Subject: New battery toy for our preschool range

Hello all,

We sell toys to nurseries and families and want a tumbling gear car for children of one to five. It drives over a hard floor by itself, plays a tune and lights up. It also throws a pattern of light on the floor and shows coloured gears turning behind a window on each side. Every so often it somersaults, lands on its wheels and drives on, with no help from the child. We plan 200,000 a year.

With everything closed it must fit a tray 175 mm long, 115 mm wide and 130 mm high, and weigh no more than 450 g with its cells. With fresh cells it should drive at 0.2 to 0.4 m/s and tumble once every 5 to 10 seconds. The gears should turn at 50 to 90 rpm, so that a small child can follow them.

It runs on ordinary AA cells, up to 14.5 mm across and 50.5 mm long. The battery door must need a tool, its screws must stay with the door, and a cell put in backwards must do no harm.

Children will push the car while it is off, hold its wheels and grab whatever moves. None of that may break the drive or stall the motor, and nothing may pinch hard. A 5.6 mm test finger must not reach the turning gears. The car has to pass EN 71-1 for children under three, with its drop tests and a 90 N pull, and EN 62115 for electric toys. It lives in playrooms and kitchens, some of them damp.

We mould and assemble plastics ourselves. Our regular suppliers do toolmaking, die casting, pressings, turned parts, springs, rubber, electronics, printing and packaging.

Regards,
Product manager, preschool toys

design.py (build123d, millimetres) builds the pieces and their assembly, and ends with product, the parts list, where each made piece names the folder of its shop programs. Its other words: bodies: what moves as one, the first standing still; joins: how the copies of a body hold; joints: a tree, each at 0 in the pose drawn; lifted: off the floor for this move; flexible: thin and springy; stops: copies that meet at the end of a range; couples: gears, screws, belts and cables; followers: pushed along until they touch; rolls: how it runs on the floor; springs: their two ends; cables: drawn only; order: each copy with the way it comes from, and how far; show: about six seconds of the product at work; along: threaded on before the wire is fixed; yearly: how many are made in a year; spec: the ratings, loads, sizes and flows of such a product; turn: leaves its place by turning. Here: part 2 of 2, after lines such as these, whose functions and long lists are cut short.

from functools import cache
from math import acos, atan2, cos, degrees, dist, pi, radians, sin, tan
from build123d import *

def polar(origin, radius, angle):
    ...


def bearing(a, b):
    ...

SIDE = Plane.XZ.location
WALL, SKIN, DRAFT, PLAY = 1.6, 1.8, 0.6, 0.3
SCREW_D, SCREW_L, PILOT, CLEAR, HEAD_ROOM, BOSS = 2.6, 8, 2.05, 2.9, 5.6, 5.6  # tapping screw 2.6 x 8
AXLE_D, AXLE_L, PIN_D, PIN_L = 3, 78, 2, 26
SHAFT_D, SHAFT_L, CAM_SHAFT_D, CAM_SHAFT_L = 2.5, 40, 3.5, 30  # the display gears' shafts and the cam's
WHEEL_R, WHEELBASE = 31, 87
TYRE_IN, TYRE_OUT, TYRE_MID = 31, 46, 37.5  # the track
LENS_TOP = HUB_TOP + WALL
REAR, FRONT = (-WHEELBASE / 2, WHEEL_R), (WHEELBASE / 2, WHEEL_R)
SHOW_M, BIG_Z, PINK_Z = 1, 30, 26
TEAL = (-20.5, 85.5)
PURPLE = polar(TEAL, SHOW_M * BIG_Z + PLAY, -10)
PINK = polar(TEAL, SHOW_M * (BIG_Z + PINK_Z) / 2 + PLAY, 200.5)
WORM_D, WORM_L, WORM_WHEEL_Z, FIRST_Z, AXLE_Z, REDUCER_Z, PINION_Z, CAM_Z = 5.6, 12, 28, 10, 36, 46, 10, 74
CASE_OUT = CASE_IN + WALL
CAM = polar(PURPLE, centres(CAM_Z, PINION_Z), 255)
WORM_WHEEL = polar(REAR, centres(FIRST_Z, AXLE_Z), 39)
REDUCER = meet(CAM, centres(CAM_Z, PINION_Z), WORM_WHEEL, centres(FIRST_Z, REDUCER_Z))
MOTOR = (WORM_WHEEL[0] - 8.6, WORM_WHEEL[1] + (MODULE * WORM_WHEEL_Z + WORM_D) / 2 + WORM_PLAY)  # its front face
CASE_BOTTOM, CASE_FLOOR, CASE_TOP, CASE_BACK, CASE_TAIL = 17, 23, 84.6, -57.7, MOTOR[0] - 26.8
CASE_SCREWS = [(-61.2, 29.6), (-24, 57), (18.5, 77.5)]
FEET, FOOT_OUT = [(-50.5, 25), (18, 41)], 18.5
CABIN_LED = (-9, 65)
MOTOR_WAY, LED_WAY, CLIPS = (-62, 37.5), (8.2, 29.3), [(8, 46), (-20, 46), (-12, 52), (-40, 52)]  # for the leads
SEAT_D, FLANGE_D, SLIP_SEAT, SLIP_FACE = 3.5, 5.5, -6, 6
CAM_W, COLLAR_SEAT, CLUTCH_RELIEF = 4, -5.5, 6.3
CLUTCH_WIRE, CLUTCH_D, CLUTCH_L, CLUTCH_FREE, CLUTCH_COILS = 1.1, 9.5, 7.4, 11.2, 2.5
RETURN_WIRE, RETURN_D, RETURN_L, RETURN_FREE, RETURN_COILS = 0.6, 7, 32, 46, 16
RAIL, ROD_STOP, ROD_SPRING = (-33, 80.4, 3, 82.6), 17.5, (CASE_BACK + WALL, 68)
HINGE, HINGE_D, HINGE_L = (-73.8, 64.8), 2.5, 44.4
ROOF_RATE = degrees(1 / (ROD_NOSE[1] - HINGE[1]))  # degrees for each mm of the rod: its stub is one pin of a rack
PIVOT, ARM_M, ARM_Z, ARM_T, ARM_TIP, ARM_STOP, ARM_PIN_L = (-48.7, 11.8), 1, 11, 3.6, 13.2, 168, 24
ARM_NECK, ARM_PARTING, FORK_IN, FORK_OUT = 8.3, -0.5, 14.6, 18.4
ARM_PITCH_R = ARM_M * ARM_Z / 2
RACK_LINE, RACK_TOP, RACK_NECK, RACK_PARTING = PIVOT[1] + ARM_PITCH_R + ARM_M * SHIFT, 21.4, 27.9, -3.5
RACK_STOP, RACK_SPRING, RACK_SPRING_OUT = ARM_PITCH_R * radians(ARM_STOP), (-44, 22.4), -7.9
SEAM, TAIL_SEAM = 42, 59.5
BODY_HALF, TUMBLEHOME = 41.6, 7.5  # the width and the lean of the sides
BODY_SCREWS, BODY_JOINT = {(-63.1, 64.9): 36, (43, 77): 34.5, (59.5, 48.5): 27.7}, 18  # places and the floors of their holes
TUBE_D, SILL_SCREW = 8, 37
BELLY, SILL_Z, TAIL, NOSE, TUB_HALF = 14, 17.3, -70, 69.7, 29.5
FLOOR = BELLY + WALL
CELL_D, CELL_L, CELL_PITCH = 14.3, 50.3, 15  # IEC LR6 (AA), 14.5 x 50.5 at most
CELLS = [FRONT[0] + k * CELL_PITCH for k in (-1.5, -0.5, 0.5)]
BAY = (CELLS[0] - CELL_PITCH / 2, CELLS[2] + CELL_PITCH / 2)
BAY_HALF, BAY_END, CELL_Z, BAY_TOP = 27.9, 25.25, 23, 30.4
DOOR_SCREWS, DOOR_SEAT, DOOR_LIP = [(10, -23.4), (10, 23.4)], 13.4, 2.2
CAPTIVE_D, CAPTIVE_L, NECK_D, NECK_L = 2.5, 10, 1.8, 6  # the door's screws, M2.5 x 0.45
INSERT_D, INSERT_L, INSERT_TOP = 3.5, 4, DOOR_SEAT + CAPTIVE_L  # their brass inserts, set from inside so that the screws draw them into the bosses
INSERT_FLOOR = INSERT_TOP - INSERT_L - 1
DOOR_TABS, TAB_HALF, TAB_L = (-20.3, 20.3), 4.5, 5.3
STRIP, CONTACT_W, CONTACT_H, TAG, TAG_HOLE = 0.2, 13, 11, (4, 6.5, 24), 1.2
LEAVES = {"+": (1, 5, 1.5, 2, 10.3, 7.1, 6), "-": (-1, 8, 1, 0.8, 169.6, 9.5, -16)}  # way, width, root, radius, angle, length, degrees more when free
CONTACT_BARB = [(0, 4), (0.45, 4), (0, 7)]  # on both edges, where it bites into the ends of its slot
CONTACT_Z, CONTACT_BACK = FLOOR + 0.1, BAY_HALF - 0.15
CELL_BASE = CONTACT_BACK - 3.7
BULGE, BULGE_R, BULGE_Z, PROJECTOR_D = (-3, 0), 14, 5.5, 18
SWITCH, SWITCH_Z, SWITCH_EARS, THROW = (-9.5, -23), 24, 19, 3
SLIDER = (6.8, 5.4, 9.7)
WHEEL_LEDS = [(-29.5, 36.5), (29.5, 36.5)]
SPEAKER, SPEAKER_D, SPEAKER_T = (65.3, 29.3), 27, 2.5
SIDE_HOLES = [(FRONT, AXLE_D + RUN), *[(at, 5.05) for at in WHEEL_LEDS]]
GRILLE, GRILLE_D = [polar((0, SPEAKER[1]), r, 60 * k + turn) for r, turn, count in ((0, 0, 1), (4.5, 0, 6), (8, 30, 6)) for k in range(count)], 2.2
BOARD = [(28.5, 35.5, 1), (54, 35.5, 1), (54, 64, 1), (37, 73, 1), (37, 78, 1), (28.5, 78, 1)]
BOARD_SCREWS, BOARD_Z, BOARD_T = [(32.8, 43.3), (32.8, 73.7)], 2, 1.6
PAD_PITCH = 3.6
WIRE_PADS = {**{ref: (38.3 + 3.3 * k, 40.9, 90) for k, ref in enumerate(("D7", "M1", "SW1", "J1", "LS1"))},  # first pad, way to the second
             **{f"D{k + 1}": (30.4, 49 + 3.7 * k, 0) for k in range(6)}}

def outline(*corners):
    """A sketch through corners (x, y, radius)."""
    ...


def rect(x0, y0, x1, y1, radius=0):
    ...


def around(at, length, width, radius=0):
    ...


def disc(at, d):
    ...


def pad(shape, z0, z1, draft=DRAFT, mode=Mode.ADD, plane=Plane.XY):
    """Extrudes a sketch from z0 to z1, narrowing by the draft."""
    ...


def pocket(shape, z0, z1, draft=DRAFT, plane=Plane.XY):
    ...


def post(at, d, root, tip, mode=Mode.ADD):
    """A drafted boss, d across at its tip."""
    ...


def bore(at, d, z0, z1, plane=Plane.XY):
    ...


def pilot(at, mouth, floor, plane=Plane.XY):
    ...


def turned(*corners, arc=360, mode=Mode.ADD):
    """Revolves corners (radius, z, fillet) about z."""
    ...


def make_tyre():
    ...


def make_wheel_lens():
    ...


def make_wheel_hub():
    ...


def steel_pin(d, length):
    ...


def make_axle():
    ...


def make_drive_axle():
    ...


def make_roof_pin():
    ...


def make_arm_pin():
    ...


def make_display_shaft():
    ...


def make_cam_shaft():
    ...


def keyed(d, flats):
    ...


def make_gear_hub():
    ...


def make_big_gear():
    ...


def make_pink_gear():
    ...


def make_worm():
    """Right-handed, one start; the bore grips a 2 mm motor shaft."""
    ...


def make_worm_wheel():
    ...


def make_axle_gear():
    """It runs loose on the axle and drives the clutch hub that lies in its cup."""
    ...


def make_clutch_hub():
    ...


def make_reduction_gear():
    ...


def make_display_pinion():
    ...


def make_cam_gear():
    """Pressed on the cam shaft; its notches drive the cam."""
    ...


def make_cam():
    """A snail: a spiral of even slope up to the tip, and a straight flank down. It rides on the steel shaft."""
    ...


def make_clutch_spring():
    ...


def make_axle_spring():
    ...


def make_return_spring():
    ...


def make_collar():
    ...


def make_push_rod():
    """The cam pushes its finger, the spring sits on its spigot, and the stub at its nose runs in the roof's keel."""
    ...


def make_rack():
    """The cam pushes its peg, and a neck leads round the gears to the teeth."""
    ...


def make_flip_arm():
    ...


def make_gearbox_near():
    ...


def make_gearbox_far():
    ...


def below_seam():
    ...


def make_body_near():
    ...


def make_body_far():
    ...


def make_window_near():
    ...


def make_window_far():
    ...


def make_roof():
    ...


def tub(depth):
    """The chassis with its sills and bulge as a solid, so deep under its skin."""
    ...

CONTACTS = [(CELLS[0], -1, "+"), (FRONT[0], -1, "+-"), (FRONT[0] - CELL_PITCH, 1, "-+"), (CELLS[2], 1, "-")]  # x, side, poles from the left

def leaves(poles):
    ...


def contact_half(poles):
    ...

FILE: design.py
@cache
def underside():
    """What is hollowed out from below: the battery box with its slots, windows and signs, and the seats of the screws.
    A plus leaf lies behind a window that only a cell's pip can enter."""
    x0, x1 = BAY
    with BuildPart() as hollow:
        pad(rect(x0, -BAY_END, x1, BAY_END), BELLY, BAY_TOP)
        bore(FRONT, 6.6, -BAY_HALF, BAY_HALF, Plane.XZ)
        pad(rect(x0, -BAY_HALF, x1, BAY_HALF), BELLY, FLOOR, 0)
        for x, side, poles in CONTACTS:
            pad(around((x, side * (BAY_HALF - 0.6)), 2 * contact_half(poles) + 0.5, 1.2), FLOOR, CONTACT_Z + CONTACT_H + 0.1)
            if len(poles) == 1:
                pad(around((x + side * (TAG[0] + TAG[1]) / 2, side * (BAY_HALF - 0.7)), 3.2, 1.3), FLOOR, BAY_TOP + WALL)
            for along, pole in leaves(poles):
                pad(around((x + side * along, side * (BAY_HALF - 2.2)), LEAVES[pole][1] + 1.2, 3.4), FLOOR, CONTACT_Z + CONTACT_H + 0.1)
                for bar in ((6, 1.4), (1.4, 6))[:1 + (pole == "+")]:
                    pad(around((x + side * along, side * 12), *bar), BAY_TOP, BAY_TOP + 0.4, 0)
        for y in DOOR_TABS:
            pad(rect(x1 - 1, y - TAB_HALF - 0.4, x1 + WALL + 0.2, y + TAB_HALF + 0.4), BELLY, FLOOR + 1.8, 0)
        for x, y in DOOR_SCREWS:
            pad(outline((x - 4.5, y - 4.5, 4.4), (x0 + 1, y - 4.5, 0), (x0 + 1, y + 4.5, 0), (x - 4.5, y + 4.5, 4.4)), BELLY, FLOOR, 0)
            post((x, y), CLEAR, FLOOR, INSERT_FLOOR)
        for way in (1, -1):
            post((0, way * SILL_SCREW), HEAD_ROOM - 0.2, SILL_Z, SEAM - WALL)
    return hollow.part


ARM_PIN_HOLES = {-1: PIN_D - 0.03, 1: PIN_D + 0.05}  # by side


def arm_pad(depth):
    """The pad that stops the arm as a solid, so deep under its skin; it slopes to lie flat on the arm."""
    (x, z), slope = PIVOT, radians(180 - ARM_STOP)
    with BuildPart() as solid:
        pad(rect(x - 16.6 + depth, -ARM_NECK + depth, x - 8 - depth, ARM_NECK - depth), FLOOR, 5)
        split(bisect_by=Plane((x, 0, z), z_dir=(-sin(slope), 0, cos(slope))).offset(ARM_T / 2 + depth), keep=Keep.TOP)
        if not depth:
            fillet(solid.faces().sort_by(Axis.Z)[0].edges(), 1.2)
    return solid.part


@cache
def arm_mount():
    """Two lugs under the belly, and the pad that stops the arm."""
    (x, z), lug = PIVOT, ARM_PIN_L / 2 - ARM_NECK - 0.25
    with BuildPart() as mount:
        for way in (1, -1):
            pad(around((x, way * (ARM_PIN_L - lug) / 2), 7.2, lug), BELLY, z - 3.6)
        fillet(mount.edges().group_by(Axis.Z)[0].filter_by(Axis.Y), 3.3)
        add(arm_pad(0))
    return mount.part


def axle_slots(mode=Mode.SUBTRACT):
    for way in (1, -1):
        pad(around((REAR[0], way * TUB_HALF), AXLE_D + 2, 6), SEAM, WHEEL_R - 1.9, 3, mode)


def make_chassis():
    x0, x1 = BAY
    with BuildPart() as room:
        add(tub(WALL))
        pocket(rect(x0 - WALL, -40, x1 + WALL, 40), BELLY, BAY_TOP + WALL, 0.6)
        pad(outline((FRONT[0] - 1.8, WHEEL_R - 1.8, 1.7), (FRONT[0] + 1.8, WHEEL_R - 1.8, 1.7), (FRONT[0] + 1.9, SEAM, 0), (FRONT[0] - 1.9, SEAM, 0)),
            -BAY_END, BAY_END, 0, plane=Plane.XZ)
        for way in (1, -1):
            pocket(around((FRONT[0], way * (BAY_END + 2)), 6.5, 4), BAY_TOP, WHEEL_R + 3.4)
            post((0, way * SILL_SCREW), HEAD_ROOM + 2.8, SILL_Z, SEAM, Mode.SUBTRACT)
            edge = SPEAKER_D / 2 + 0.3  # the speaker's slot
            pocket(outline(*[(x, way * y, 0) for x, y in ((SPEAKER[0] - 1.6, edge - 4), (SPEAKER[0] + 0.1, edge - 4), (SPEAKER[0] + 0.1, edge - 0.2), (NOSE, edge - 0.2),
                                                          (NOSE, edge + 1.5), (SPEAKER[0] - 1.6, edge + 1.5))]), BELLY, SPEAKER[1] + 5)
        for at in DOOR_SCREWS:
            pocket(disc(at, 12), BELLY, FLOOR + WALL)
    bosses = [((x, way * FOOT_OUT), FLOOR if x < x0 else BAY_TOP + WALL, z - WALL, z) for x, z in FEET for way in (1, -1)]
    bosses += [((SWITCH[0] + way * SWITCH_EARS / 2, SWITCH[1]), FLOOR, SWITCH_Z, SWITCH_Z + 0.5) for way in (1, -1)]
    with BuildPart() as chassis:
        add(tub(0))
        pad(below_seam(), -50, 50, 0, Mode.INTERSECT, Plane.XZ)
        add(room.part, mode=Mode.SUBTRACT)
        for at, root, tip, head in bosses:
            post(at, BOSS, root, tip)
            pilot(at, tip, head - SCREW_L - 0.7)
        for at in DOOR_SCREWS:
            post(at, 2 * INSERT_D, FLOOR, INSERT_TOP)
            bore(at, INSERT_D, INSERT_TOP, INSERT_FLOOR)
        add(arm_mount())
        add(arm_pad(WALL), mode=Mode.SUBTRACT)
        pocket(around((PIVOT[0], ARM_NECK / 2 + 0.2), ARM_M * (ARM_Z + 3), ARM_NECK + 0.1), BELLY, FLOOR, 0)
        pocket(around((PIVOT[0], -ARM_NECK / 2), 7, ARM_NECK + 0.5), BELLY, FLOOR, 0)
        add(underside(), mode=Mode.SUBTRACT)
        for way in (1, -1):
            bore((0, way * SILL_SCREW), CLEAR, SEAM, SEAM - WALL)
            bore((0, SILL_Z), 4.4, way * (BODY_HALF - 0.8), way * BODY_HALF, Plane.XZ)
            bore(PIVOT, ARM_PIN_HOLES[way], -way * ARM_NECK, -way * ARM_PIN_L, Plane.XZ)
            for at, d in SIDE_HOLES:
                bore(at, d, way * (BAY_HALF - 3), way * TYRE_IN, Plane.XZ)
        axle_slots()
        bore(BULGE, PROJECTOR_D, BULGE_Z, FLOOR)
        pocket(around(SWITCH, SLIDER[0] + THROW + 1.2, SLIDER[1] + 0.4, 0.5), BELLY, FLOOR, 0)
        for at in GRILLE:
            bore(at, GRILLE_D, NOSE - 2, NOSE + 2, Plane.YZ)
    return chassis.part


def make_battery_door():
    x0, x1 = BAY
    with BuildPart() as door:
        pad(rect(x0 + 0.3, -BAY_HALF + 0.25, x1 - 0.45, BAY_HALF - 0.25, 0.8), BELLY, FLOOR, 0)
        for y in DOOR_TABS:
            pad(rect(x1 - 2.2, y - TAB_HALF, x1 - 0.45, y + TAB_HALF), FLOOR, FLOOR + 0.2, 0)
            pad(rect(x1 - 2.2, y - TAB_HALF, x1 + TAB_L, y + TAB_HALF, 0.6), FLOOR + 0.1, FLOOR + 1.5, 0)
        for x, y in DOOR_SCREWS:
            pad(rect(x, y - 4.2, x0 + 1, y + 4.2), BELLY, FLOOR, 0)
            pad(disc((x, y), 8.4), FLOOR, 10, 1)
            pocket(disc((x, y), HEAD_ROOM), 10, DOOR_SEAT, 1)
            bore((x, y), DOOR_LIP, DOOR_SEAT, FLOOR)  # the screw's thread passes this lip once and stays behind it
            bore((x, y), CLEAR, DOOR_SEAT + 1.3, FLOOR)
    return door.part


def contact_frame(poles):
    """A plate of spring strip, flat on z = 0, cut free round each leaf; a single one has a solder tag."""
    half = contact_half(poles)
    with BuildSketch() as frame:
        add(rect(-half, 0, half, CONTACT_H, 0.5))
        for way in (1, -1):
            add(outline(*[(way * (half + x), y, 0) for x, y in CONTACT_BARB]))
        if len(poles) == 1:
            add(rect(TAG[0], 0, TAG[1], TAG[2], 0.5) - disc(((TAG[0] + TAG[1]) / 2, TAG[2] - 1.5), TAG_HOLE))
        for x, pole in leaves(poles):
            way, width, root = LEAVES[pole][:3]
            add(rect(x - width / 2 - 1, root - 0.4 * way, x + width / 2 + 1, root + way * CONTACT_H), mode=Mode.SUBTRACT)
            add(rect(x - width / 2, root - 0.6 * way, x + width / 2, root))
    return frame.sketch


def contact(poles):
    """A plus leaf is short; a minus leaf is folded back, and takes up the length of the cell."""
    with BuildPart() as strip:
        extrude(contact_frame(poles), STRIP, dir=(0, 0, 1))
        for x, pole in leaves(poles):
            way, width, root, radius, angle, length, _ = LEAVES[pole]
            with BuildSketch(Plane.YZ.offset(x)):
                with BuildLine():
                    inner, outer = (CenterArc((root, radius + STRIP), r, -90, way * angle) for r in (radius, radius + STRIP))
                    reach = (outer % 1) * length
                    Polyline(outer @ 1, outer @ 1 + reach, inner @ 1 + reach, inner @ 1)
                    Line(inner @ 0, outer @ 0)
                make_face()
            extrude(amount=width / 2, both=True)
    return strip.part


def make_end_contact_plus():
    return contact("+")


def make_end_contact_minus():
    return contact("-")


def make_bridge_contact_near():
    return contact("+-")


def make_bridge_contact_far():
    return contact("-+")


def make_switch_slider():
    length, width, bottom = SLIDER
    with BuildPart() as slider:
        pad(around((0, 0), length, width, 0.8), FLOOR + 0.1, bottom, 1)
        fillet(slider.edges().group_by(Axis.Z)[0], 0.6)
        pad(around((0, 0), 9.6, 8, 0.8), FLOOR + 0.1, FLOOR + 1.4, 0)
        pad(around((0, 0), length - 1, width + 0.2, 0.8), FLOOR + 1.4, SWITCH_Z - 0.2)
        pocket(around((0, 0), 3.2, 3.2), SWITCH_Z - 0.2, bottom + WALL)
    return slider.part


def dome(d, height):
    radius = (d**2 / 4 + height**2) / (2 * height)
    return Pos(0, 0, height - radius) * Solid.make_sphere(radius, angle1=90 - degrees(acos(1 - height / radius)))


def make_projector_lens():
    ledge = BULGE_Z + WALL
    with BuildPart() as lens:
        pad(disc((0, 0), PROJECTOR_D + 4), ledge + 0.05, ledge + 1.3, 0)
        pad(disc((0, 0), PROJECTOR_D - 0.2), ledge + 0.05, ledge - 0.7, 0)
        add(Pos(0, 0, ledge + 1.3) * dome(PROJECTOR_D, 1.6))
        for radius, count in ((0, 1), (3.5, 6), (6.9, 12)):  # lenslets throw a flower
            with PolarLocations(radius, count):
                add(Pos(0, 0, ledge - 0.7) * Rot(180, 0, 0) * dome(3.2, 0.6))
    return lens.part


def make_board():
    with BuildPart() as board:
        pad(outline(*BOARD), 0, BOARD_T, 0)
        for at in BOARD_SCREWS:
            bore(at, CLEAR, 0, BOARD_T)
    return board.part


# ---- Bought parts
def screw_on(*shank):
    """A cross-recessed pan head on a shank that is given from its tip."""
    with BuildPart() as screw:
        turned(*[(r, z, 0) for r, z in shank], (2.45, 0, 0), (2.45, 1.25, 0), (1.65, 2.15, 0), (0, 2.15, 0))
        for angle in (0, 90):
            pocket(Rot(0, 0, angle) * around((0, 0), 2.6, 0.7), 2.15, 1, 12)
    return screw.part


def make_screw():
    return screw_on((0, -SCREW_L), (0.25, -SCREW_L), (SCREW_D / 2, -5.9), (SCREW_D / 2, 0))


def make_door_screw():
    return screw_on((0, -CAPTIVE_L), (0.95, -CAPTIVE_L), (CAPTIVE_D / 2, 0.3 - CAPTIVE_L), (CAPTIVE_D / 2, -NECK_L), (NECK_D / 2, -NECK_L), (NECK_D / 2, 0))


def make_door_insert():
    with BuildPart() as insert:
        pad(disc((0, 0), INSERT_D) - disc((0, 0), CAPTIVE_D), -INSERT_L, 0, 0)
    return insert.part

def make_motor():
    with BuildPart() as motor:
        pad(keyed(20, 15), -25, 0, 0)
        pad(disc((0, 0), 10), -27, -25, 0)
        pad(disc((0, 0), 6), 0, 1.6, 0)
        pad(around((0, -7.5), 12, 2), -25, -21, 0)
        for way in (1, -1):  # the solder tags
            pad(around((way * 4, -9), 2, 3), -23.2, -22.8, 0)
    return motor.part


def make_motor_shaft():
    with BuildPart() as shaft:
        pad(disc((0, 0), PIN_D), 1.6, 9.5, 0)
    return shaft.part


def make_led():
    with BuildPart() as led:
        turned((0, 0, 0), (2.9, 0, 0), (2.9, 1, 0), (2.5, 1, 0), (2.5, 8.6, 2.45), (0, 8.6, 0))
        pad(around((0, 0), 3, 0.5), -4, 0, 0)
    return led.part


def make_cell():
    with BuildPart() as cell:
        turned((0, 0, 0), (CELL_D / 2, 0, 0.5), (CELL_D / 2, CELL_L - 1.2, 0.5), (2.55, CELL_L - 1.2, 0), (2.55, CELL_L, 0), (0, CELL_L, 0))
    return cell.part


def make_switch():
    with BuildPart() as switch:
        pad(around((0, 0), SWITCH_EARS + 5, 6, 1), 0, 0.5, 0)
        pad(around((0, 0), 12, 6), 0.5, 5.5, 0)
        for x in (-4, 0, 4):
            pad(around((x, 0), 0.5, 1.6), 5.5, 8.5, 0)
        for way in (1, -1):
            bore((way * SWITCH_EARS / 2, 0), CLEAR, 0, 0.5)
        pocket(around((0, 0), 3 + THROW, 3.1), 0, 1, 0)
        pocket(around((0, 0), 5 + THROW, 4.1), 0.5, 2, 0)
    return switch.part


def make_switch_knob():
    with BuildPart() as knob:
        pad(around((0, 0), 3, 3), -5, 0.55, 0)
        pad(around((0, 0), 5, 4), 0.55, 1.95, 0)
    return knob.part

def make_speaker():
    with BuildPart() as speaker:
        turned((0, -2, 0), (6, -2, 0), (6, 0, 0), (SPEAKER_D / 2, 0, 0), (SPEAKER_D / 2, SPEAKER_T, 0), (12, SPEAKER_T, 0), (5, 1.2, 0), (0, 2, 0))
    return speaker.part


# ---- Places
def side(at=(0, 0), out=0, turn=0, far=False):
    """A place in the side view, so far out from the middle; a far copy is turned over."""
    return SIDE * Pos(*at, -out if far else out) * Rot(0, 0, turn) * Rot(0, 180 * far, 0)


def in_mesh(a, count_a, turn_a, b, count_b):
    """The least turn of the gear at b that meshes with the one at a."""
    way, step = bearing(a, b), 360 / count_b
    return (way + 180 + step / 2 + (way - turn_a) * count_a / count_b + step / 2) % step - step / 2


def world(at, out=0):
    return [at[0], -out, at[1]]


TEAL_TURN = -6
PINK_TURN, PURPLE_TURN = in_mesh(TEAL, BIG_Z, TEAL_TURN, PINK, PINK_Z), in_mesh(TEAL, BIG_Z, TEAL_TURN, PURPLE, BIG_Z)
AXLE_TURN = in_mesh(WORM_WHEEL, FIRST_Z, 0, REAR, AXLE_Z)
REDUCER_TURN = in_mesh(WORM_WHEEL, FIRST_Z, 0, REDUCER, REDUCER_Z)
CAM_TURN = in_mesh(REDUCER, PINION_Z, REDUCER_TURN, CAM, CAM_Z)
PINION_TURN = in_mesh(CAM, CAM_Z, CAM_TURN, PURPLE, PINION_Z)
DISPLAY = [(PINK, PINK_TURN), (TEAL, TEAL_TURN), (PURPLE, PURPLE_TURN)]
BOTH = (False, True)
CORNERS = [(at, far) for at in (REAR, FRONT) for far in BOTH]
ALONG_X = Rot(0, 90, 0) * Rot(0, 0, 90)

if __name__ == "__main__":
    screw, led, cell, pin = make_screw(), make_led(), make_cell(), steel_pin(PIN_D, PIN_L)
    tyre, lens, cap = make_tyre(), make_wheel_lens(), make_wheel_hub()
    hub, spindle, big, pink = make_gear_hub(), make_display_shaft(), make_big_gear(), make_pink_gear()
    strips = {"+": make_end_contact_plus(), "-": make_end_contact_minus(), "+-": make_bridge_contact_near(), "-+": make_bridge_contact_far()}
    return_spring, captive, insert = make_return_spring(), make_door_screw(), make_door_insert()
    contacts = [Pos(x, way * CONTACT_BACK, CONTACT_Z) * Rot(0, 0, 90 - 90 * way) * Rot(90, 0, 0) * strips[n] for x, way, n in CONTACTS]
    assembly = Compound(children=[
        Pos() * make_chassis(),  # Chassis-1
        side() * make_body_near(),  # Body near-1
        side() * make_body_far(),  # Body far-1
        side() * make_window_near(),  # Window near-1
        side() * make_window_far(),  # Window far-1
        Pos() * make_roof(),  # Roof-1
        side(HINGE, -HINGE_L / 2) * make_roof_pin(),  # Roof pin-1
        side() * make_flip_arm(),  # Flip arm-1
        side(PIVOT, -ARM_PIN_L / 2) * make_arm_pin(),  # Arm pin-1
        side(REAR) * make_drive_axle(),  # Drive axle-1
        side(FRONT, -AXLE_L / 2) * make_axle(),  # Axle-1
        *[side(at, far=far) * tyre for at, far in CORNERS],  # Tyre
        *[side(at, far=far) * cap for at, far in CORNERS],  # Wheel hub
        *[side(at, far=far) * lens for at, far in CORNERS],  # Wheel lens
        *[side(at, LENS_TOP, far=far) * screw for at, far in CORNERS],  # Wheel screw
        side() * make_gearbox_near(),  # Gearbox near-1
        side() * make_gearbox_far(),  # Gearbox far-1
        *[side(at, CASE_OUT, far=True) * screw for at in CASE_SCREWS],  # Gearbox screw
        *[Pos(x, way * FOOT_OUT, z) * screw for x, z in FEET for way in (-1, 1)],  # Foot screw
        Pos(world(MOTOR)) * ALONG_X * make_motor(),  # Motor-1
        Pos(world(MOTOR)) * ALONG_X * make_motor_shaft(),  # Motor shaft-1
        Pos(WORM_WHEEL[0], 0, MOTOR[1]) * Rot(0, 90, 0) * make_worm(),  # Worm-1
        *[side(at, -PIN_L / 2) * pin for at in (WORM_WHEEL, REDUCER)],  # Gear pin
        side(CAM, -CAM_SHAFT_L / 2) * make_cam_shaft(),  # Cam shaft-1
        side(WORM_WHEEL) * make_worm_wheel(),  # Worm wheel-1
        side(REAR, turn=AXLE_TURN) * make_axle_gear(),  # Axle gear-1
        side(REAR, turn=AXLE_TURN) * make_clutch_hub(),  # Clutch hub-1
        side(REAR, SLIP_SEAT) * make_axle_spring(),  # Axle spring-1
        side(REDUCER, turn=REDUCER_TURN) * make_reduction_gear(),  # Reduction gear-1
        side(CAM, turn=CAM_TURN) * make_cam_gear(),  # Cam gear-1
        side(CAM, turn=CAM_TURN) * make_cam(),  # Cam-1
        side(CAM, -CAM_W / 2 - CLUTCH_L) * make_clutch_spring(),  # Clutch spring-1
        side(CAM) * make_collar(),  # Collar-1
        side() * make_push_rod(),  # Push rod-1
        side() * make_rack(),  # Rack-1
        *[Pos(at) * ALONG_X * return_spring for at in (world(ROD_SPRING), world(RACK_SPRING, RACK_SPRING_OUT))],  # Return spring
        side(PURPLE, turn=PINION_TURN) * make_display_pinion(),  # Display pinion-1
        *[side(at, -SHAFT_L / 2) * spindle for at, _ in DISPLAY],  # Display shaft
        *[side(at, turn=turn, far=far) * hub for at, turn in DISPLAY for far in BOTH],  # Gear hub
        *[side(PINK, turn=PINK_TURN, far=far) * pink for far in BOTH],  # Pink gear
        *[side(TEAL, turn=TEAL_TURN, far=far) * big for far in BOTH],  # Teal gear
        *[side(PURPLE, turn=PURPLE_TURN, far=far) * big for far in BOTH],  # Purple gear
        side(out=BOARD_Z) * make_board(),  # Board-1
        *[side(at, BOARD_Z + BOARD_T) * screw for at in BOARD_SCREWS],  # Board screw
        *[side(at, TUB_HALF - WALL - 0.8, far=far) * led for at in WHEEL_LEDS for far in BOTH],  # Wheel LED
        *[Pos(world(CABIN_LED, way * (FOOT_OUT + 0.2))) * Rot(0, 0, 90) * led for way in (1, -1)],  # Cabin LED
        Pos(*BULGE, CASE_FLOOR + WALL + 1) * Rot(180, 0, 0) * led,  # Projector LED-1
        Pos(*BULGE) * make_projector_lens(),  # Projector lens-1
        Pos(SPEAKER[0] + 0.1, 0, SPEAKER[1]) * Rot(0, 90, 0) * make_speaker(),  # Speaker-1
        Pos(*SWITCH, SWITCH_Z) * make_switch(),  # Switch-1
        Pos(SWITCH[0] - THROW / 2, SWITCH[1], SWITCH_Z) * make_switch_knob(),  # Switch knob-1
        Pos(SWITCH[0] - THROW / 2, SWITCH[1]) * make_switch_slider(),  # Switch slider-1
        *[Pos(SWITCH[0] + way * SWITCH_EARS / 2, SWITCH[1], SWITCH_Z + 0.5) * screw for way in (-1, 1)],  # Switch screw
        contacts[0],  # End contact plus-1
        contacts[1],  # Bridge contact near-1
        contacts[2],  # Bridge contact far-1
        contacts[3],  # End contact minus-1
        *[side((x, CELL_Z), -CELL_BASE, far=k == 1) * cell for k, x in enumerate(CELLS)],  # Cell
        *[Pos(*at, INSERT_TOP) * insert for at in DOOR_SCREWS],  # Door insert
        Pos() * make_battery_door(),  # Battery door-1
        *[Pos(*at, DOOR_SEAT) * Rot(180, 0, 0) * captive for at in DOOR_SCREWS],  # Door screw
        *[side(at, WALL - BODY_JOINT, far=True) * screw for at in BODY_SCREWS],  # Body screw
        *[Pos(0, way * SILL_SCREW, SEAM - WALL) * Rot(180, 0, 0) * screw for way in (-1, 1)],  # Sill screw
    ])


def moulded(folder, material, finish):
    return {"folder": folder, "material": material, "finish": finish}


def copies(name, *numbers):
    return [f"{name}-{n}" for n in numbers]


def hinge(name, at, **more):
    return {"name": name, "type": "hinge", "on": "chassis", "moves": name, "at": world(at), "axis": [0, -1, 0], **more}


TEAL_ABS, RED, ACETAL = "#35c6c9 plastic", "#c8101c plastic", "acetal (POM)"
MILD_STEEL, SHAFT_STEEL = "cold-heading steel C10C", "steel C45"
SCREW, LED = {"bought": "TAPPING 2.6x8"}, {"bought": "LED 5", "finish": "clear"}
DC_MOTOR, SLIDE_SWITCH = "DC motor, size 130, 4.5 V 1.2 W 8000 rpm, knurled shaft", "slide switch SPDT 6 V 1 A, ears 19 apart"
STRIPS = ["End contact plus", "End contact minus", "Bridge contact near", "Bridge contact far"]
OUTWARD = {False: [0, -1, 0], True: [0, 1, 0]}
NEAR, FAR, UP, DOWN, BACK = OUTWARD[False], OUTWARD[True], [0, 0, 1], [0, 0, -1], [-1, 0, 0]


def put(names, way, travel=30):
    return {"put": [names] if isinstance(names, str) else names, "from": way, "travel": travel}


def wheel_set(*numbers):
    return [c for name in ("Tyre", "Wheel hub", "Wheel lens", "Wheel screw") for c in copies(name, *numbers)]


def wires(ref, far, ends, way, *via, last=()):
    """Two leads from a pair of the board's pads, along the gearbox by the points via (x, z), through last (point, heading), to two ends."""
    out, (x, z, angle) = -1 if far else 1, WIRE_PADS[ref]
    route = [*[(world(at, out * (CASE_OUT + 2.6)), BACK) for at in via], *last]
    return [{"d": 0.9, "finish": colour, "through": [
        ["chassis", world(polar((x, z), n * PAD_PITCH, angle), BOARD_Z + BOARD_T * (not far)), OUTWARD[far]],
        *[["chassis", [vx, vy, vz + n - 0.5], heading] for (vx, vy, vz), heading in route], ["chassis", end, way]]}
        for n, (end, colour) in enumerate(zip(ends, ("red rubber", "black rubber") if ref in ("J1", "SW1") else ("black rubber", "red rubber")))]


LED_LEGS, TAG_TOP = WALL + 4.8 - TUB_HALF, CONTACT_Z + TAG[2]
TAGS = [[x + way * (TAG[0] + TAG[1]) / 2, way * (CONTACT_BACK - STRIP / 2), TAG_TOP] for x, way, _ in CONTACTS[::3]]
CABLES = [
    *wires("J1", False, TAGS, DOWN)[:1], *wires("J1", True, TAGS, DOWN)[1:],
    *wires("SW1", False, [[SWITCH[0] + x, SWITCH[1], SWITCH_Z + 8.5] for x in (0, 4)], DOWN, (27, 46), CLIPS[0]),
    *wires("LS1", False, [[SPEAKER[0] + 0.1, y, SPEAKER[1] + 9] for y in (-6, -3)], [1, 0, 0]),
    *wires("M1", True, [world((MOTOR[0] - 23, MOTOR[1] - 10.5), out) for out in (4, -4)], UP, (27, 50), *CLIPS[2:], last=[(world(MOTOR_WAY, -CASE_OUT), NEAR)]),
    *[c for far in BOTH for c in wires(f"D{1 + far}", far, [world((WHEEL_LEDS[0][0] + x, WHEEL_LEDS[0][1]), LED_LEGS * (2 * far - 1)) for x in (-1.2, 1.2)],
                                       OUTWARD[far], (22, 49), CLIPS[1])],
    *[c for far in BOTH for c in wires(f"D{3 + far}", far, [world((WHEEL_LEDS[1][0] + x, WHEEL_LEDS[1][1]), LED_LEGS * (2 * far - 1)) for x in (-1.2, 1.2)], OUTWARD[far])],
    *[c for far in BOTH for c in wires(f"D{5 + far}", far, [world((CABIN_LED[0], CABIN_LED[1] - 4), (FOOT_OUT + y) * (1 - 2 * far)) for y in (-1, 1.4)], UP, (22, 60), (0, 58))],
    *wires("D7", True, [[BULGE[0] + x, 0, CASE_FLOOR + WALL + 5] for x in (-0.8, 0.8)], BACK, (28, 46), CLIPS[0],
           last=[(world((10.4, LED_WAY[1]), -CASE_OUT), NEAR), (world(LED_WAY), BACK)]),
]


def shaft(folder, steel=MILD_STEEL):
    return {"folder": folder, "material": steel, "finish": "zinc steel"}


def spring(folder):
    return {"folder": folder, "material": "spring steel", "finish": "steel"}


product = {
    "name": "Tumbling toy gear car",
    "yearly": 200000,
    "pieces": {
        "Chassis": moulded("chassis", "ABS", TEAL_ABS),
        "Body near": moulded("body_near", "ABS", TEAL_ABS),
        "Body far": moulded("body_far", "ABS", TEAL_ABS),
        "Window near": moulded("window_near", "ABS", "clear"),
        "Window far": moulded("window_far", "ABS", "clear"),
        "Roof": moulded("roof", "ABS", "#ff8408 plastic"),
        "Roof pin": shaft("roof_pin"),
        "Flip arm": moulded("flip_arm", ACETAL, "#1f7a7c plastic"),
        "Arm pin": shaft("arm_pin"),
        "Drive axle": shaft("drive_axle"),
        "Axle": shaft("axle"),
        "Tyre": moulded("tyre", "ABS", "#1f7a7c plastic"),
        "Wheel hub": moulded("wheel_hub", "ABS", "#e8506a plastic"),
        "Wheel lens": moulded("wheel_lens", "PC", "clear"),
        "Gearbox near": moulded("gearbox_near", "ABS", RED),
        "Gearbox far": moulded("gearbox_far", "ABS", RED),
        "Motor": {"bought": DC_MOTOR, "finish": "zinc steel", "grams": 17},
        "Motor shaft": {"bought": DC_MOTOR, "finish": "steel", "material": "steel", "grams": 0.2},
        "Worm": moulded("worm", ACETAL, "white plastic"),
        "Gear pin": {"bought": "ISO2338 2x26"},
        "Worm wheel": moulded("worm_wheel", "PA6", "white plastic"),
        "Axle gear": moulded("axle_gear", ACETAL, "white plastic"),
        "Clutch hub": moulded("clutch_hub", "PA6", "white plastic"),
        "Axle spring": spring("axle_spring"),
        "Reduction gear": moulded("reduction_gear", ACETAL, "white plastic"),
        "Cam shaft": shaft("cam_shaft"),
        "Cam gear": moulded("cam_gear", "PA6", "#5cb82c plastic"),
        "Cam": moulded("cam", ACETAL, "white plastic"),
        "Clutch spring": spring("clutch_spring"),
        "Collar": moulded("collar", ACETAL, "white plastic"),
        "Push rod": moulded("push_rod", "PA6", "#f2d21a plastic"),
        "Rack": moulded("rack", "PA6-GF30", "#f2d21a plastic"),
        "Return spring": spring("return_spring"),
        "Display pinion": moulded("display_pinion", ACETAL, "white plastic"),
        "Display shaft": shaft("display_shaft", SHAFT_STEEL),
        "Gear hub": moulded("gear_hub", ACETAL, RED),
        "Pink gear": moulded("pink_gear", "ABS", "#f0348c plastic"),
        "Teal gear": moulded("big_gear", "ABS", "#22adb8 plastic"),
        "Purple gear": moulded("big_gear", "ABS", "#7a1f8e plastic"),
        "Board": {"folder": "board", "material": "FR4", "finish": "green plastic"},
        "Projector lens": moulded("projector_lens", "PC", "clear"),
        "Speaker": {"bought": "speaker 27 mm 8 ohm 0.25 W", "finish": "black plastic", "grams": 4},
        "Switch": {"bought": SLIDE_SWITCH, "finish": "steel", "grams": 1.5},
        "Switch knob": {"bought": SLIDE_SWITCH, "finish": "black plastic", "grams": 0.1},
        "Switch slider": moulded("switch_slider", "ABS", RED),
        **{name: {"folder": name.lower().replace(" ", "_"), "material": "stainless spring steel 301", "finish": "nickel", "flexible": True} for name in STRIPS},
        "Cell": {"bought": "CELL AA"},
        "Battery door": moulded("battery_door", "ABS", "#1f9aa0 plastic"),
        **{f"{name} LED": LED for name in ("Wheel", "Cabin", "Projector")},
        **{f"{name} screw": SCREW for name in ("Wheel", "Gearbox", "Foot", "Board", "Switch", "Body", "Sill")},
        "Door insert": {"bought": "INSERT M2.5x4"},
        "Door screw": {"bought": "captive machine screw M2.5 x 10, pan head, shank necked to 1.8", "material": "steel", "finish": "zinc steel",
                       "threads": [{"male": True, "d": CAPTIVE_D, "pitch": 0.45, "from": [0, 0, -NECK_L], "to": [0, 0, -CAPTIVE_L]}]},
    },
    "bodies": {
        "chassis": ["Chassis-1"],
        "motor": ["Motor shaft-1", "Worm-1"],
        "worm wheel": ["Worm wheel-1"],
        "rear axle": ["Drive axle-1", "Axle gear-1", "Clutch hub-1", "Axle spring-1", *wheel_set(1, 2)],
        "front axle": ["Axle-1", *wheel_set(3, 4)],
        "reducer": ["Reduction gear-1"],
        "cam": ["Cam shaft-1", "Cam gear-1", "Cam-1", "Clutch spring-1", "Collar-1"],
        "pink": ["Display shaft-1", *copies("Gear hub", 1, 2), *copies("Pink gear", 1, 2)],
        "teal": ["Display shaft-2", *copies("Gear hub", 3, 4), *copies("Teal gear", 1, 2)],
        "purple": ["Display shaft-3", "Display pinion-1", *copies("Gear hub", 5, 6), *copies("Purple gear", 1, 2)],
        "rod": ["Push rod-1"],
        "roof": ["Roof-1"],
        "rack": ["Rack-1"],
        "arm": ["Flip arm-1"],
        "switch": ["Switch knob-1", "Switch slider-1"],
    },
    "joins": [
        ["Worm-1", "Motor shaft-1", "press"], ["Clutch hub-1", "Drive axle-1", "press"], ["Display pinion-1", "Display shaft-3", "press"],
        ["Cam gear-1", "Cam shaft-1", "press"], ["Collar-1", "Cam shaft-1", "press"],
        ["Arm pin-1", "Chassis-1", "press"],
        *[[f"Door insert-{n}", "Chassis-1", "press"] for n in (1, 2)],  # pressed in hot
        ["Window near-1", "Body near-1", "glue"], ["Window far-1", "Body far-1", "glue"],
        ["Projector lens-1", "Chassis-1", "glue"], ["Speaker-1", "Chassis-1", "glue"],
        ["Cabin LED-1", "Gearbox near-1", "glue"], ["Cabin LED-2", "Gearbox far-1", "glue"],
        *[[f"Wheel LED-{n}", "Chassis-1", "glue"] for n in range(1, 5)],
        *[[f"Wheel hub-{n}", "Drive axle-1" if n < 3 else "Axle-1", "press"] for n in range(1, 5)],
        *[[f"Tyre-{n}", f"Wheel lens-{n}", "glue"] for n in range(1, 5)],
        *[[f"Gear hub-{n}", f"Display shaft-{(n + 1) // 2}", "press"] for n in range(1, 7)],
        *[[f"{colour} gear-{n}", f"Gear hub-{2 * k + n}", "snap"] for k, colour in enumerate(("Pink", "Teal", "Purple")) for n in (1, 2)],
    ],
    "joints": [
        {"name": "switch", "type": "slide", "on": "chassis", "moves": "switch", "at": [*SWITCH, BELLY], "axis": [1, 0, 0], "range": [0, THROW]},
        hinge("motor", MOTOR, axis=[1, 0, 0]), hinge("worm wheel", WORM_WHEEL), hinge("rear axle", REAR), hinge("front axle", FRONT),
        hinge("reducer", REDUCER), hinge("cam", CAM), hinge("purple", PURPLE), hinge("teal", TEAL), hinge("pink", PINK),
        {"name": "rod", "type": "slide", "on": "chassis", "moves": "rod", "at": world(RAIL[:2]), "axis": [-1, 0, 0], "range": [0, ROD_STOP]},
        hinge("roof", HINGE, range=[0, ROD_STOP * ROOF_RATE]),
        {"name": "rack", "type": "slide", "on": "chassis", "moves": "rack", "at": world((PIVOT[0], RACK_TOP), RACK_PARTING), "axis": [1, 0, 0], "range": [0, RACK_STOP],
         "lifted": True},
        hinge("arm", PIVOT, axis=FAR, range=[0, ARM_STOP], lifted=True),
    ],

    "stops": [{"joint": "roof", "at": 0, "between": ["Roof-1", "Body near-1"]}, {"joint": "rod", "at": ROD_STOP, "between": ["Push rod-1", "Gearbox near-1"]},
              *[{"joint": "arm", "at": at, "between": ["Flip arm-1", "Chassis-1"]} for at in (0, ARM_STOP)]],
    "couples": [
        {"follows": "worm wheel", "drive": "motor", "ratio": 1 / WORM_WHEEL_Z, "between": ["Worm wheel-1", "Worm-1"]},
        {"follows": "rear axle", "drive": "worm wheel", "ratio": -FIRST_Z / AXLE_Z, "between": ["Axle gear-1", "Worm wheel-1"]},
        {"follows": "reducer", "drive": "worm wheel", "ratio": -FIRST_Z / REDUCER_Z, "between": ["Reduction gear-1", "Worm wheel-1"]},
        {"follows": "cam", "drive": "reducer", "ratio": -PINION_Z / CAM_Z, "between": ["Cam gear-1", "Reduction gear-1"]},
        {"follows": "purple", "drive": "cam", "ratio": -CAM_Z / PINION_Z, "between": ["Display pinion-1", "Cam gear-1"]},
        {"follows": "teal", "drive": "purple", "ratio": -1, "between": ["Teal gear-1", "Purple gear-1"]},
        {"follows": "pink", "drive": "teal", "ratio": -BIG_Z / PINK_Z, "between": ["Pink gear-1", "Teal gear-1"]},
        {"follows": "roof", "drive": "rod", "ratio": ROOF_RATE, "between": ["Roof-1", "Push rod-1"]},
        {"follows": "arm", "drive": "rack", "ratio": degrees(1 / ARM_PITCH_R), "between": ["Flip arm-1", "Rack-1"]},
    ],
    "followers": [
        {"joint": "rod", "between": ["Push rod-1", "Cam-1"], "toward": -1},
        {"joint": "rack", "between": ["Rack-1", "Cam-1"], "toward": -1},
    ],
    "rolls": {"along": [1, 0, 0], "wheels": [["rear axle", "Tyre-1"], ["front axle", "Tyre-3"]], "driven_by": "rear axle"},
    "springs": [{"copy": f"Return spring-{n}", "from": [rear, world(at, out)], "to": [front, world(polar(at, RETURN_L, 0), out)]}
                for n, rear, front, at, out in ((1, "chassis", "rod", ROD_SPRING, 0), (2, "rack", "chassis", RACK_SPRING, RACK_SPRING_OUT))],
    "cables": CABLES,
    "order": [
        {"group": "motor", "steps": [{"put": ["Motor-1", "Motor shaft-1"]}, put("Worm-1", [1, 0, 0])]},

        {"group": "clutch", "steps": [{"put": ["Cam shaft-1"]}, put("Cam gear-1", NEAR), put("Cam-1", FAR), put("Clutch spring-1", FAR), put("Collar-1", FAR)]},
        {"group": "drive axle", "steps": [{"put": ["Drive axle-1"]}, put("Axle spring-1", NEAR, 50), put("Axle gear-1", NEAR, 45), put("Clutch hub-1", NEAR, 45)]},
        {"group": "rod", "steps": [{"put": ["Push rod-1"]}, put("Return spring-1", BACK)]},
        {"group": "pinion shaft", "steps": [{"put": ["Display shaft-3"]}, put("Display pinion-1", NEAR)]},
        {"group": "gearbox", "steps": [
            {"put": ["Gearbox far-1"]}, put(copies("Gear pin", 1, 2), NEAR), put("Return spring-2", NEAR), put("Rack-1", NEAR),
            put("Worm wheel-1", NEAR), put("@motor", NEAR), put("@rod", NEAR),
            put("@clutch", NEAR), put("Reduction gear-1", NEAR), put("@drive axle", NEAR, 60), put("@pinion shaft", NEAR, 45), put("Projector LED-1", NEAR),
            put("Gearbox near-1", NEAR, 60), put(copies("Gearbox screw", 1, 2, 3), FAR), put(copies("Cabin LED", 1, 2), UP, 40),
            put("Board-1", NEAR), put(copies("Board screw", 1, 2), NEAR)]},
        {"group": "near side", "steps": [{"put": ["Body near-1"]}, put("Window near-1", FAR)]},
        {"group": "far side", "steps": [{"put": ["Body far-1"]}, put("Window far-1", NEAR)]},
        {"put": ["Chassis-1"]}, put(copies("Door insert", 1, 2), UP),
        put([f"{name}-1" for name in STRIPS], DOWN),
        put(["Switch slider-1", "Projector lens-1", "Speaker-1"], UP, 60), put(["Switch-1", "Switch knob-1"], UP, 45), put(copies("Switch screw", 1, 2), UP, 45),
        {"put": copies("Wheel LED", 1, 3), "path": [[0, 12, 0], [0, 0, 30]]}, {"put": copies("Wheel LED", 2, 4), "path": [[0, -12, 0], [0, 0, 30]]},
        put("@gearbox", UP, 60), put(copies("Foot screw", 1, 2, 3, 4), UP, 80), put("Flip arm-1", DOWN), put("Arm pin-1", NEAR),
        put(copies("Display shaft", 1, 2), NEAR, 50), put(copies("Gear hub", 1, 3, 5), NEAR), put(copies("Gear hub", 2, 4, 6), FAR),
        put("Teal gear-1", NEAR), put(["Pink gear-1", "Purple gear-1"], NEAR), put("Teal gear-2", FAR), put(["Pink gear-2", "Purple gear-2"], FAR),
        put("@near side", NEAR, 60), put("Sill screw-1", DOWN, 40), {"put": ["Roof-1"], "path": [[0, 3.5, 0], [0, 0, 70]]}, put("Roof pin-1", FAR, 50),
        put("@far side", FAR, 70), put(copies("Body screw", 1, 2, 3), FAR, 70), put("Sill screw-2", DOWN, 40), put("Axle-1", NEAR, 90),
        *[step for n, way in enumerate((NEAR, FAR, NEAR, FAR), 1) for step in (
            {"group": f"wheel {n}", "steps": [{"put": [f"Tyre-{n}"]}, put(f"Wheel lens-{n}", way)]},
            put(f"Wheel hub-{n}", way), put(f"@wheel {n}", way), put(f"Wheel screw-{n}", way))],
        put(copies("Cell", 1, 2, 3), DOWN),
        {"put": ["Battery door-1"], "turn": {"at": [BAY[1] + WALL, 0, FLOOR], "axis": [0, -1, 0], "angle": 14}, "path": [[-4.4, 0, -1.1], [0, 0, -20]]},
        put(copies("Door screw", 1, 2), DOWN),
    ],
    "show": [{"move": {"switch": THROW}, "seconds": 0.5}, {"light": True, "seconds": 0.5},
             {"move": {"motor": 360 * WORM_WHEEL_Z * REDUCER_Z / FIRST_Z * CAM_Z / PINION_Z}, "seconds": 5, "steady": True}],
    "spec": {"size": [159, 104, 117], "grams": 400, "volts": 4.5, "watts": 2, "use": "toy"},
}
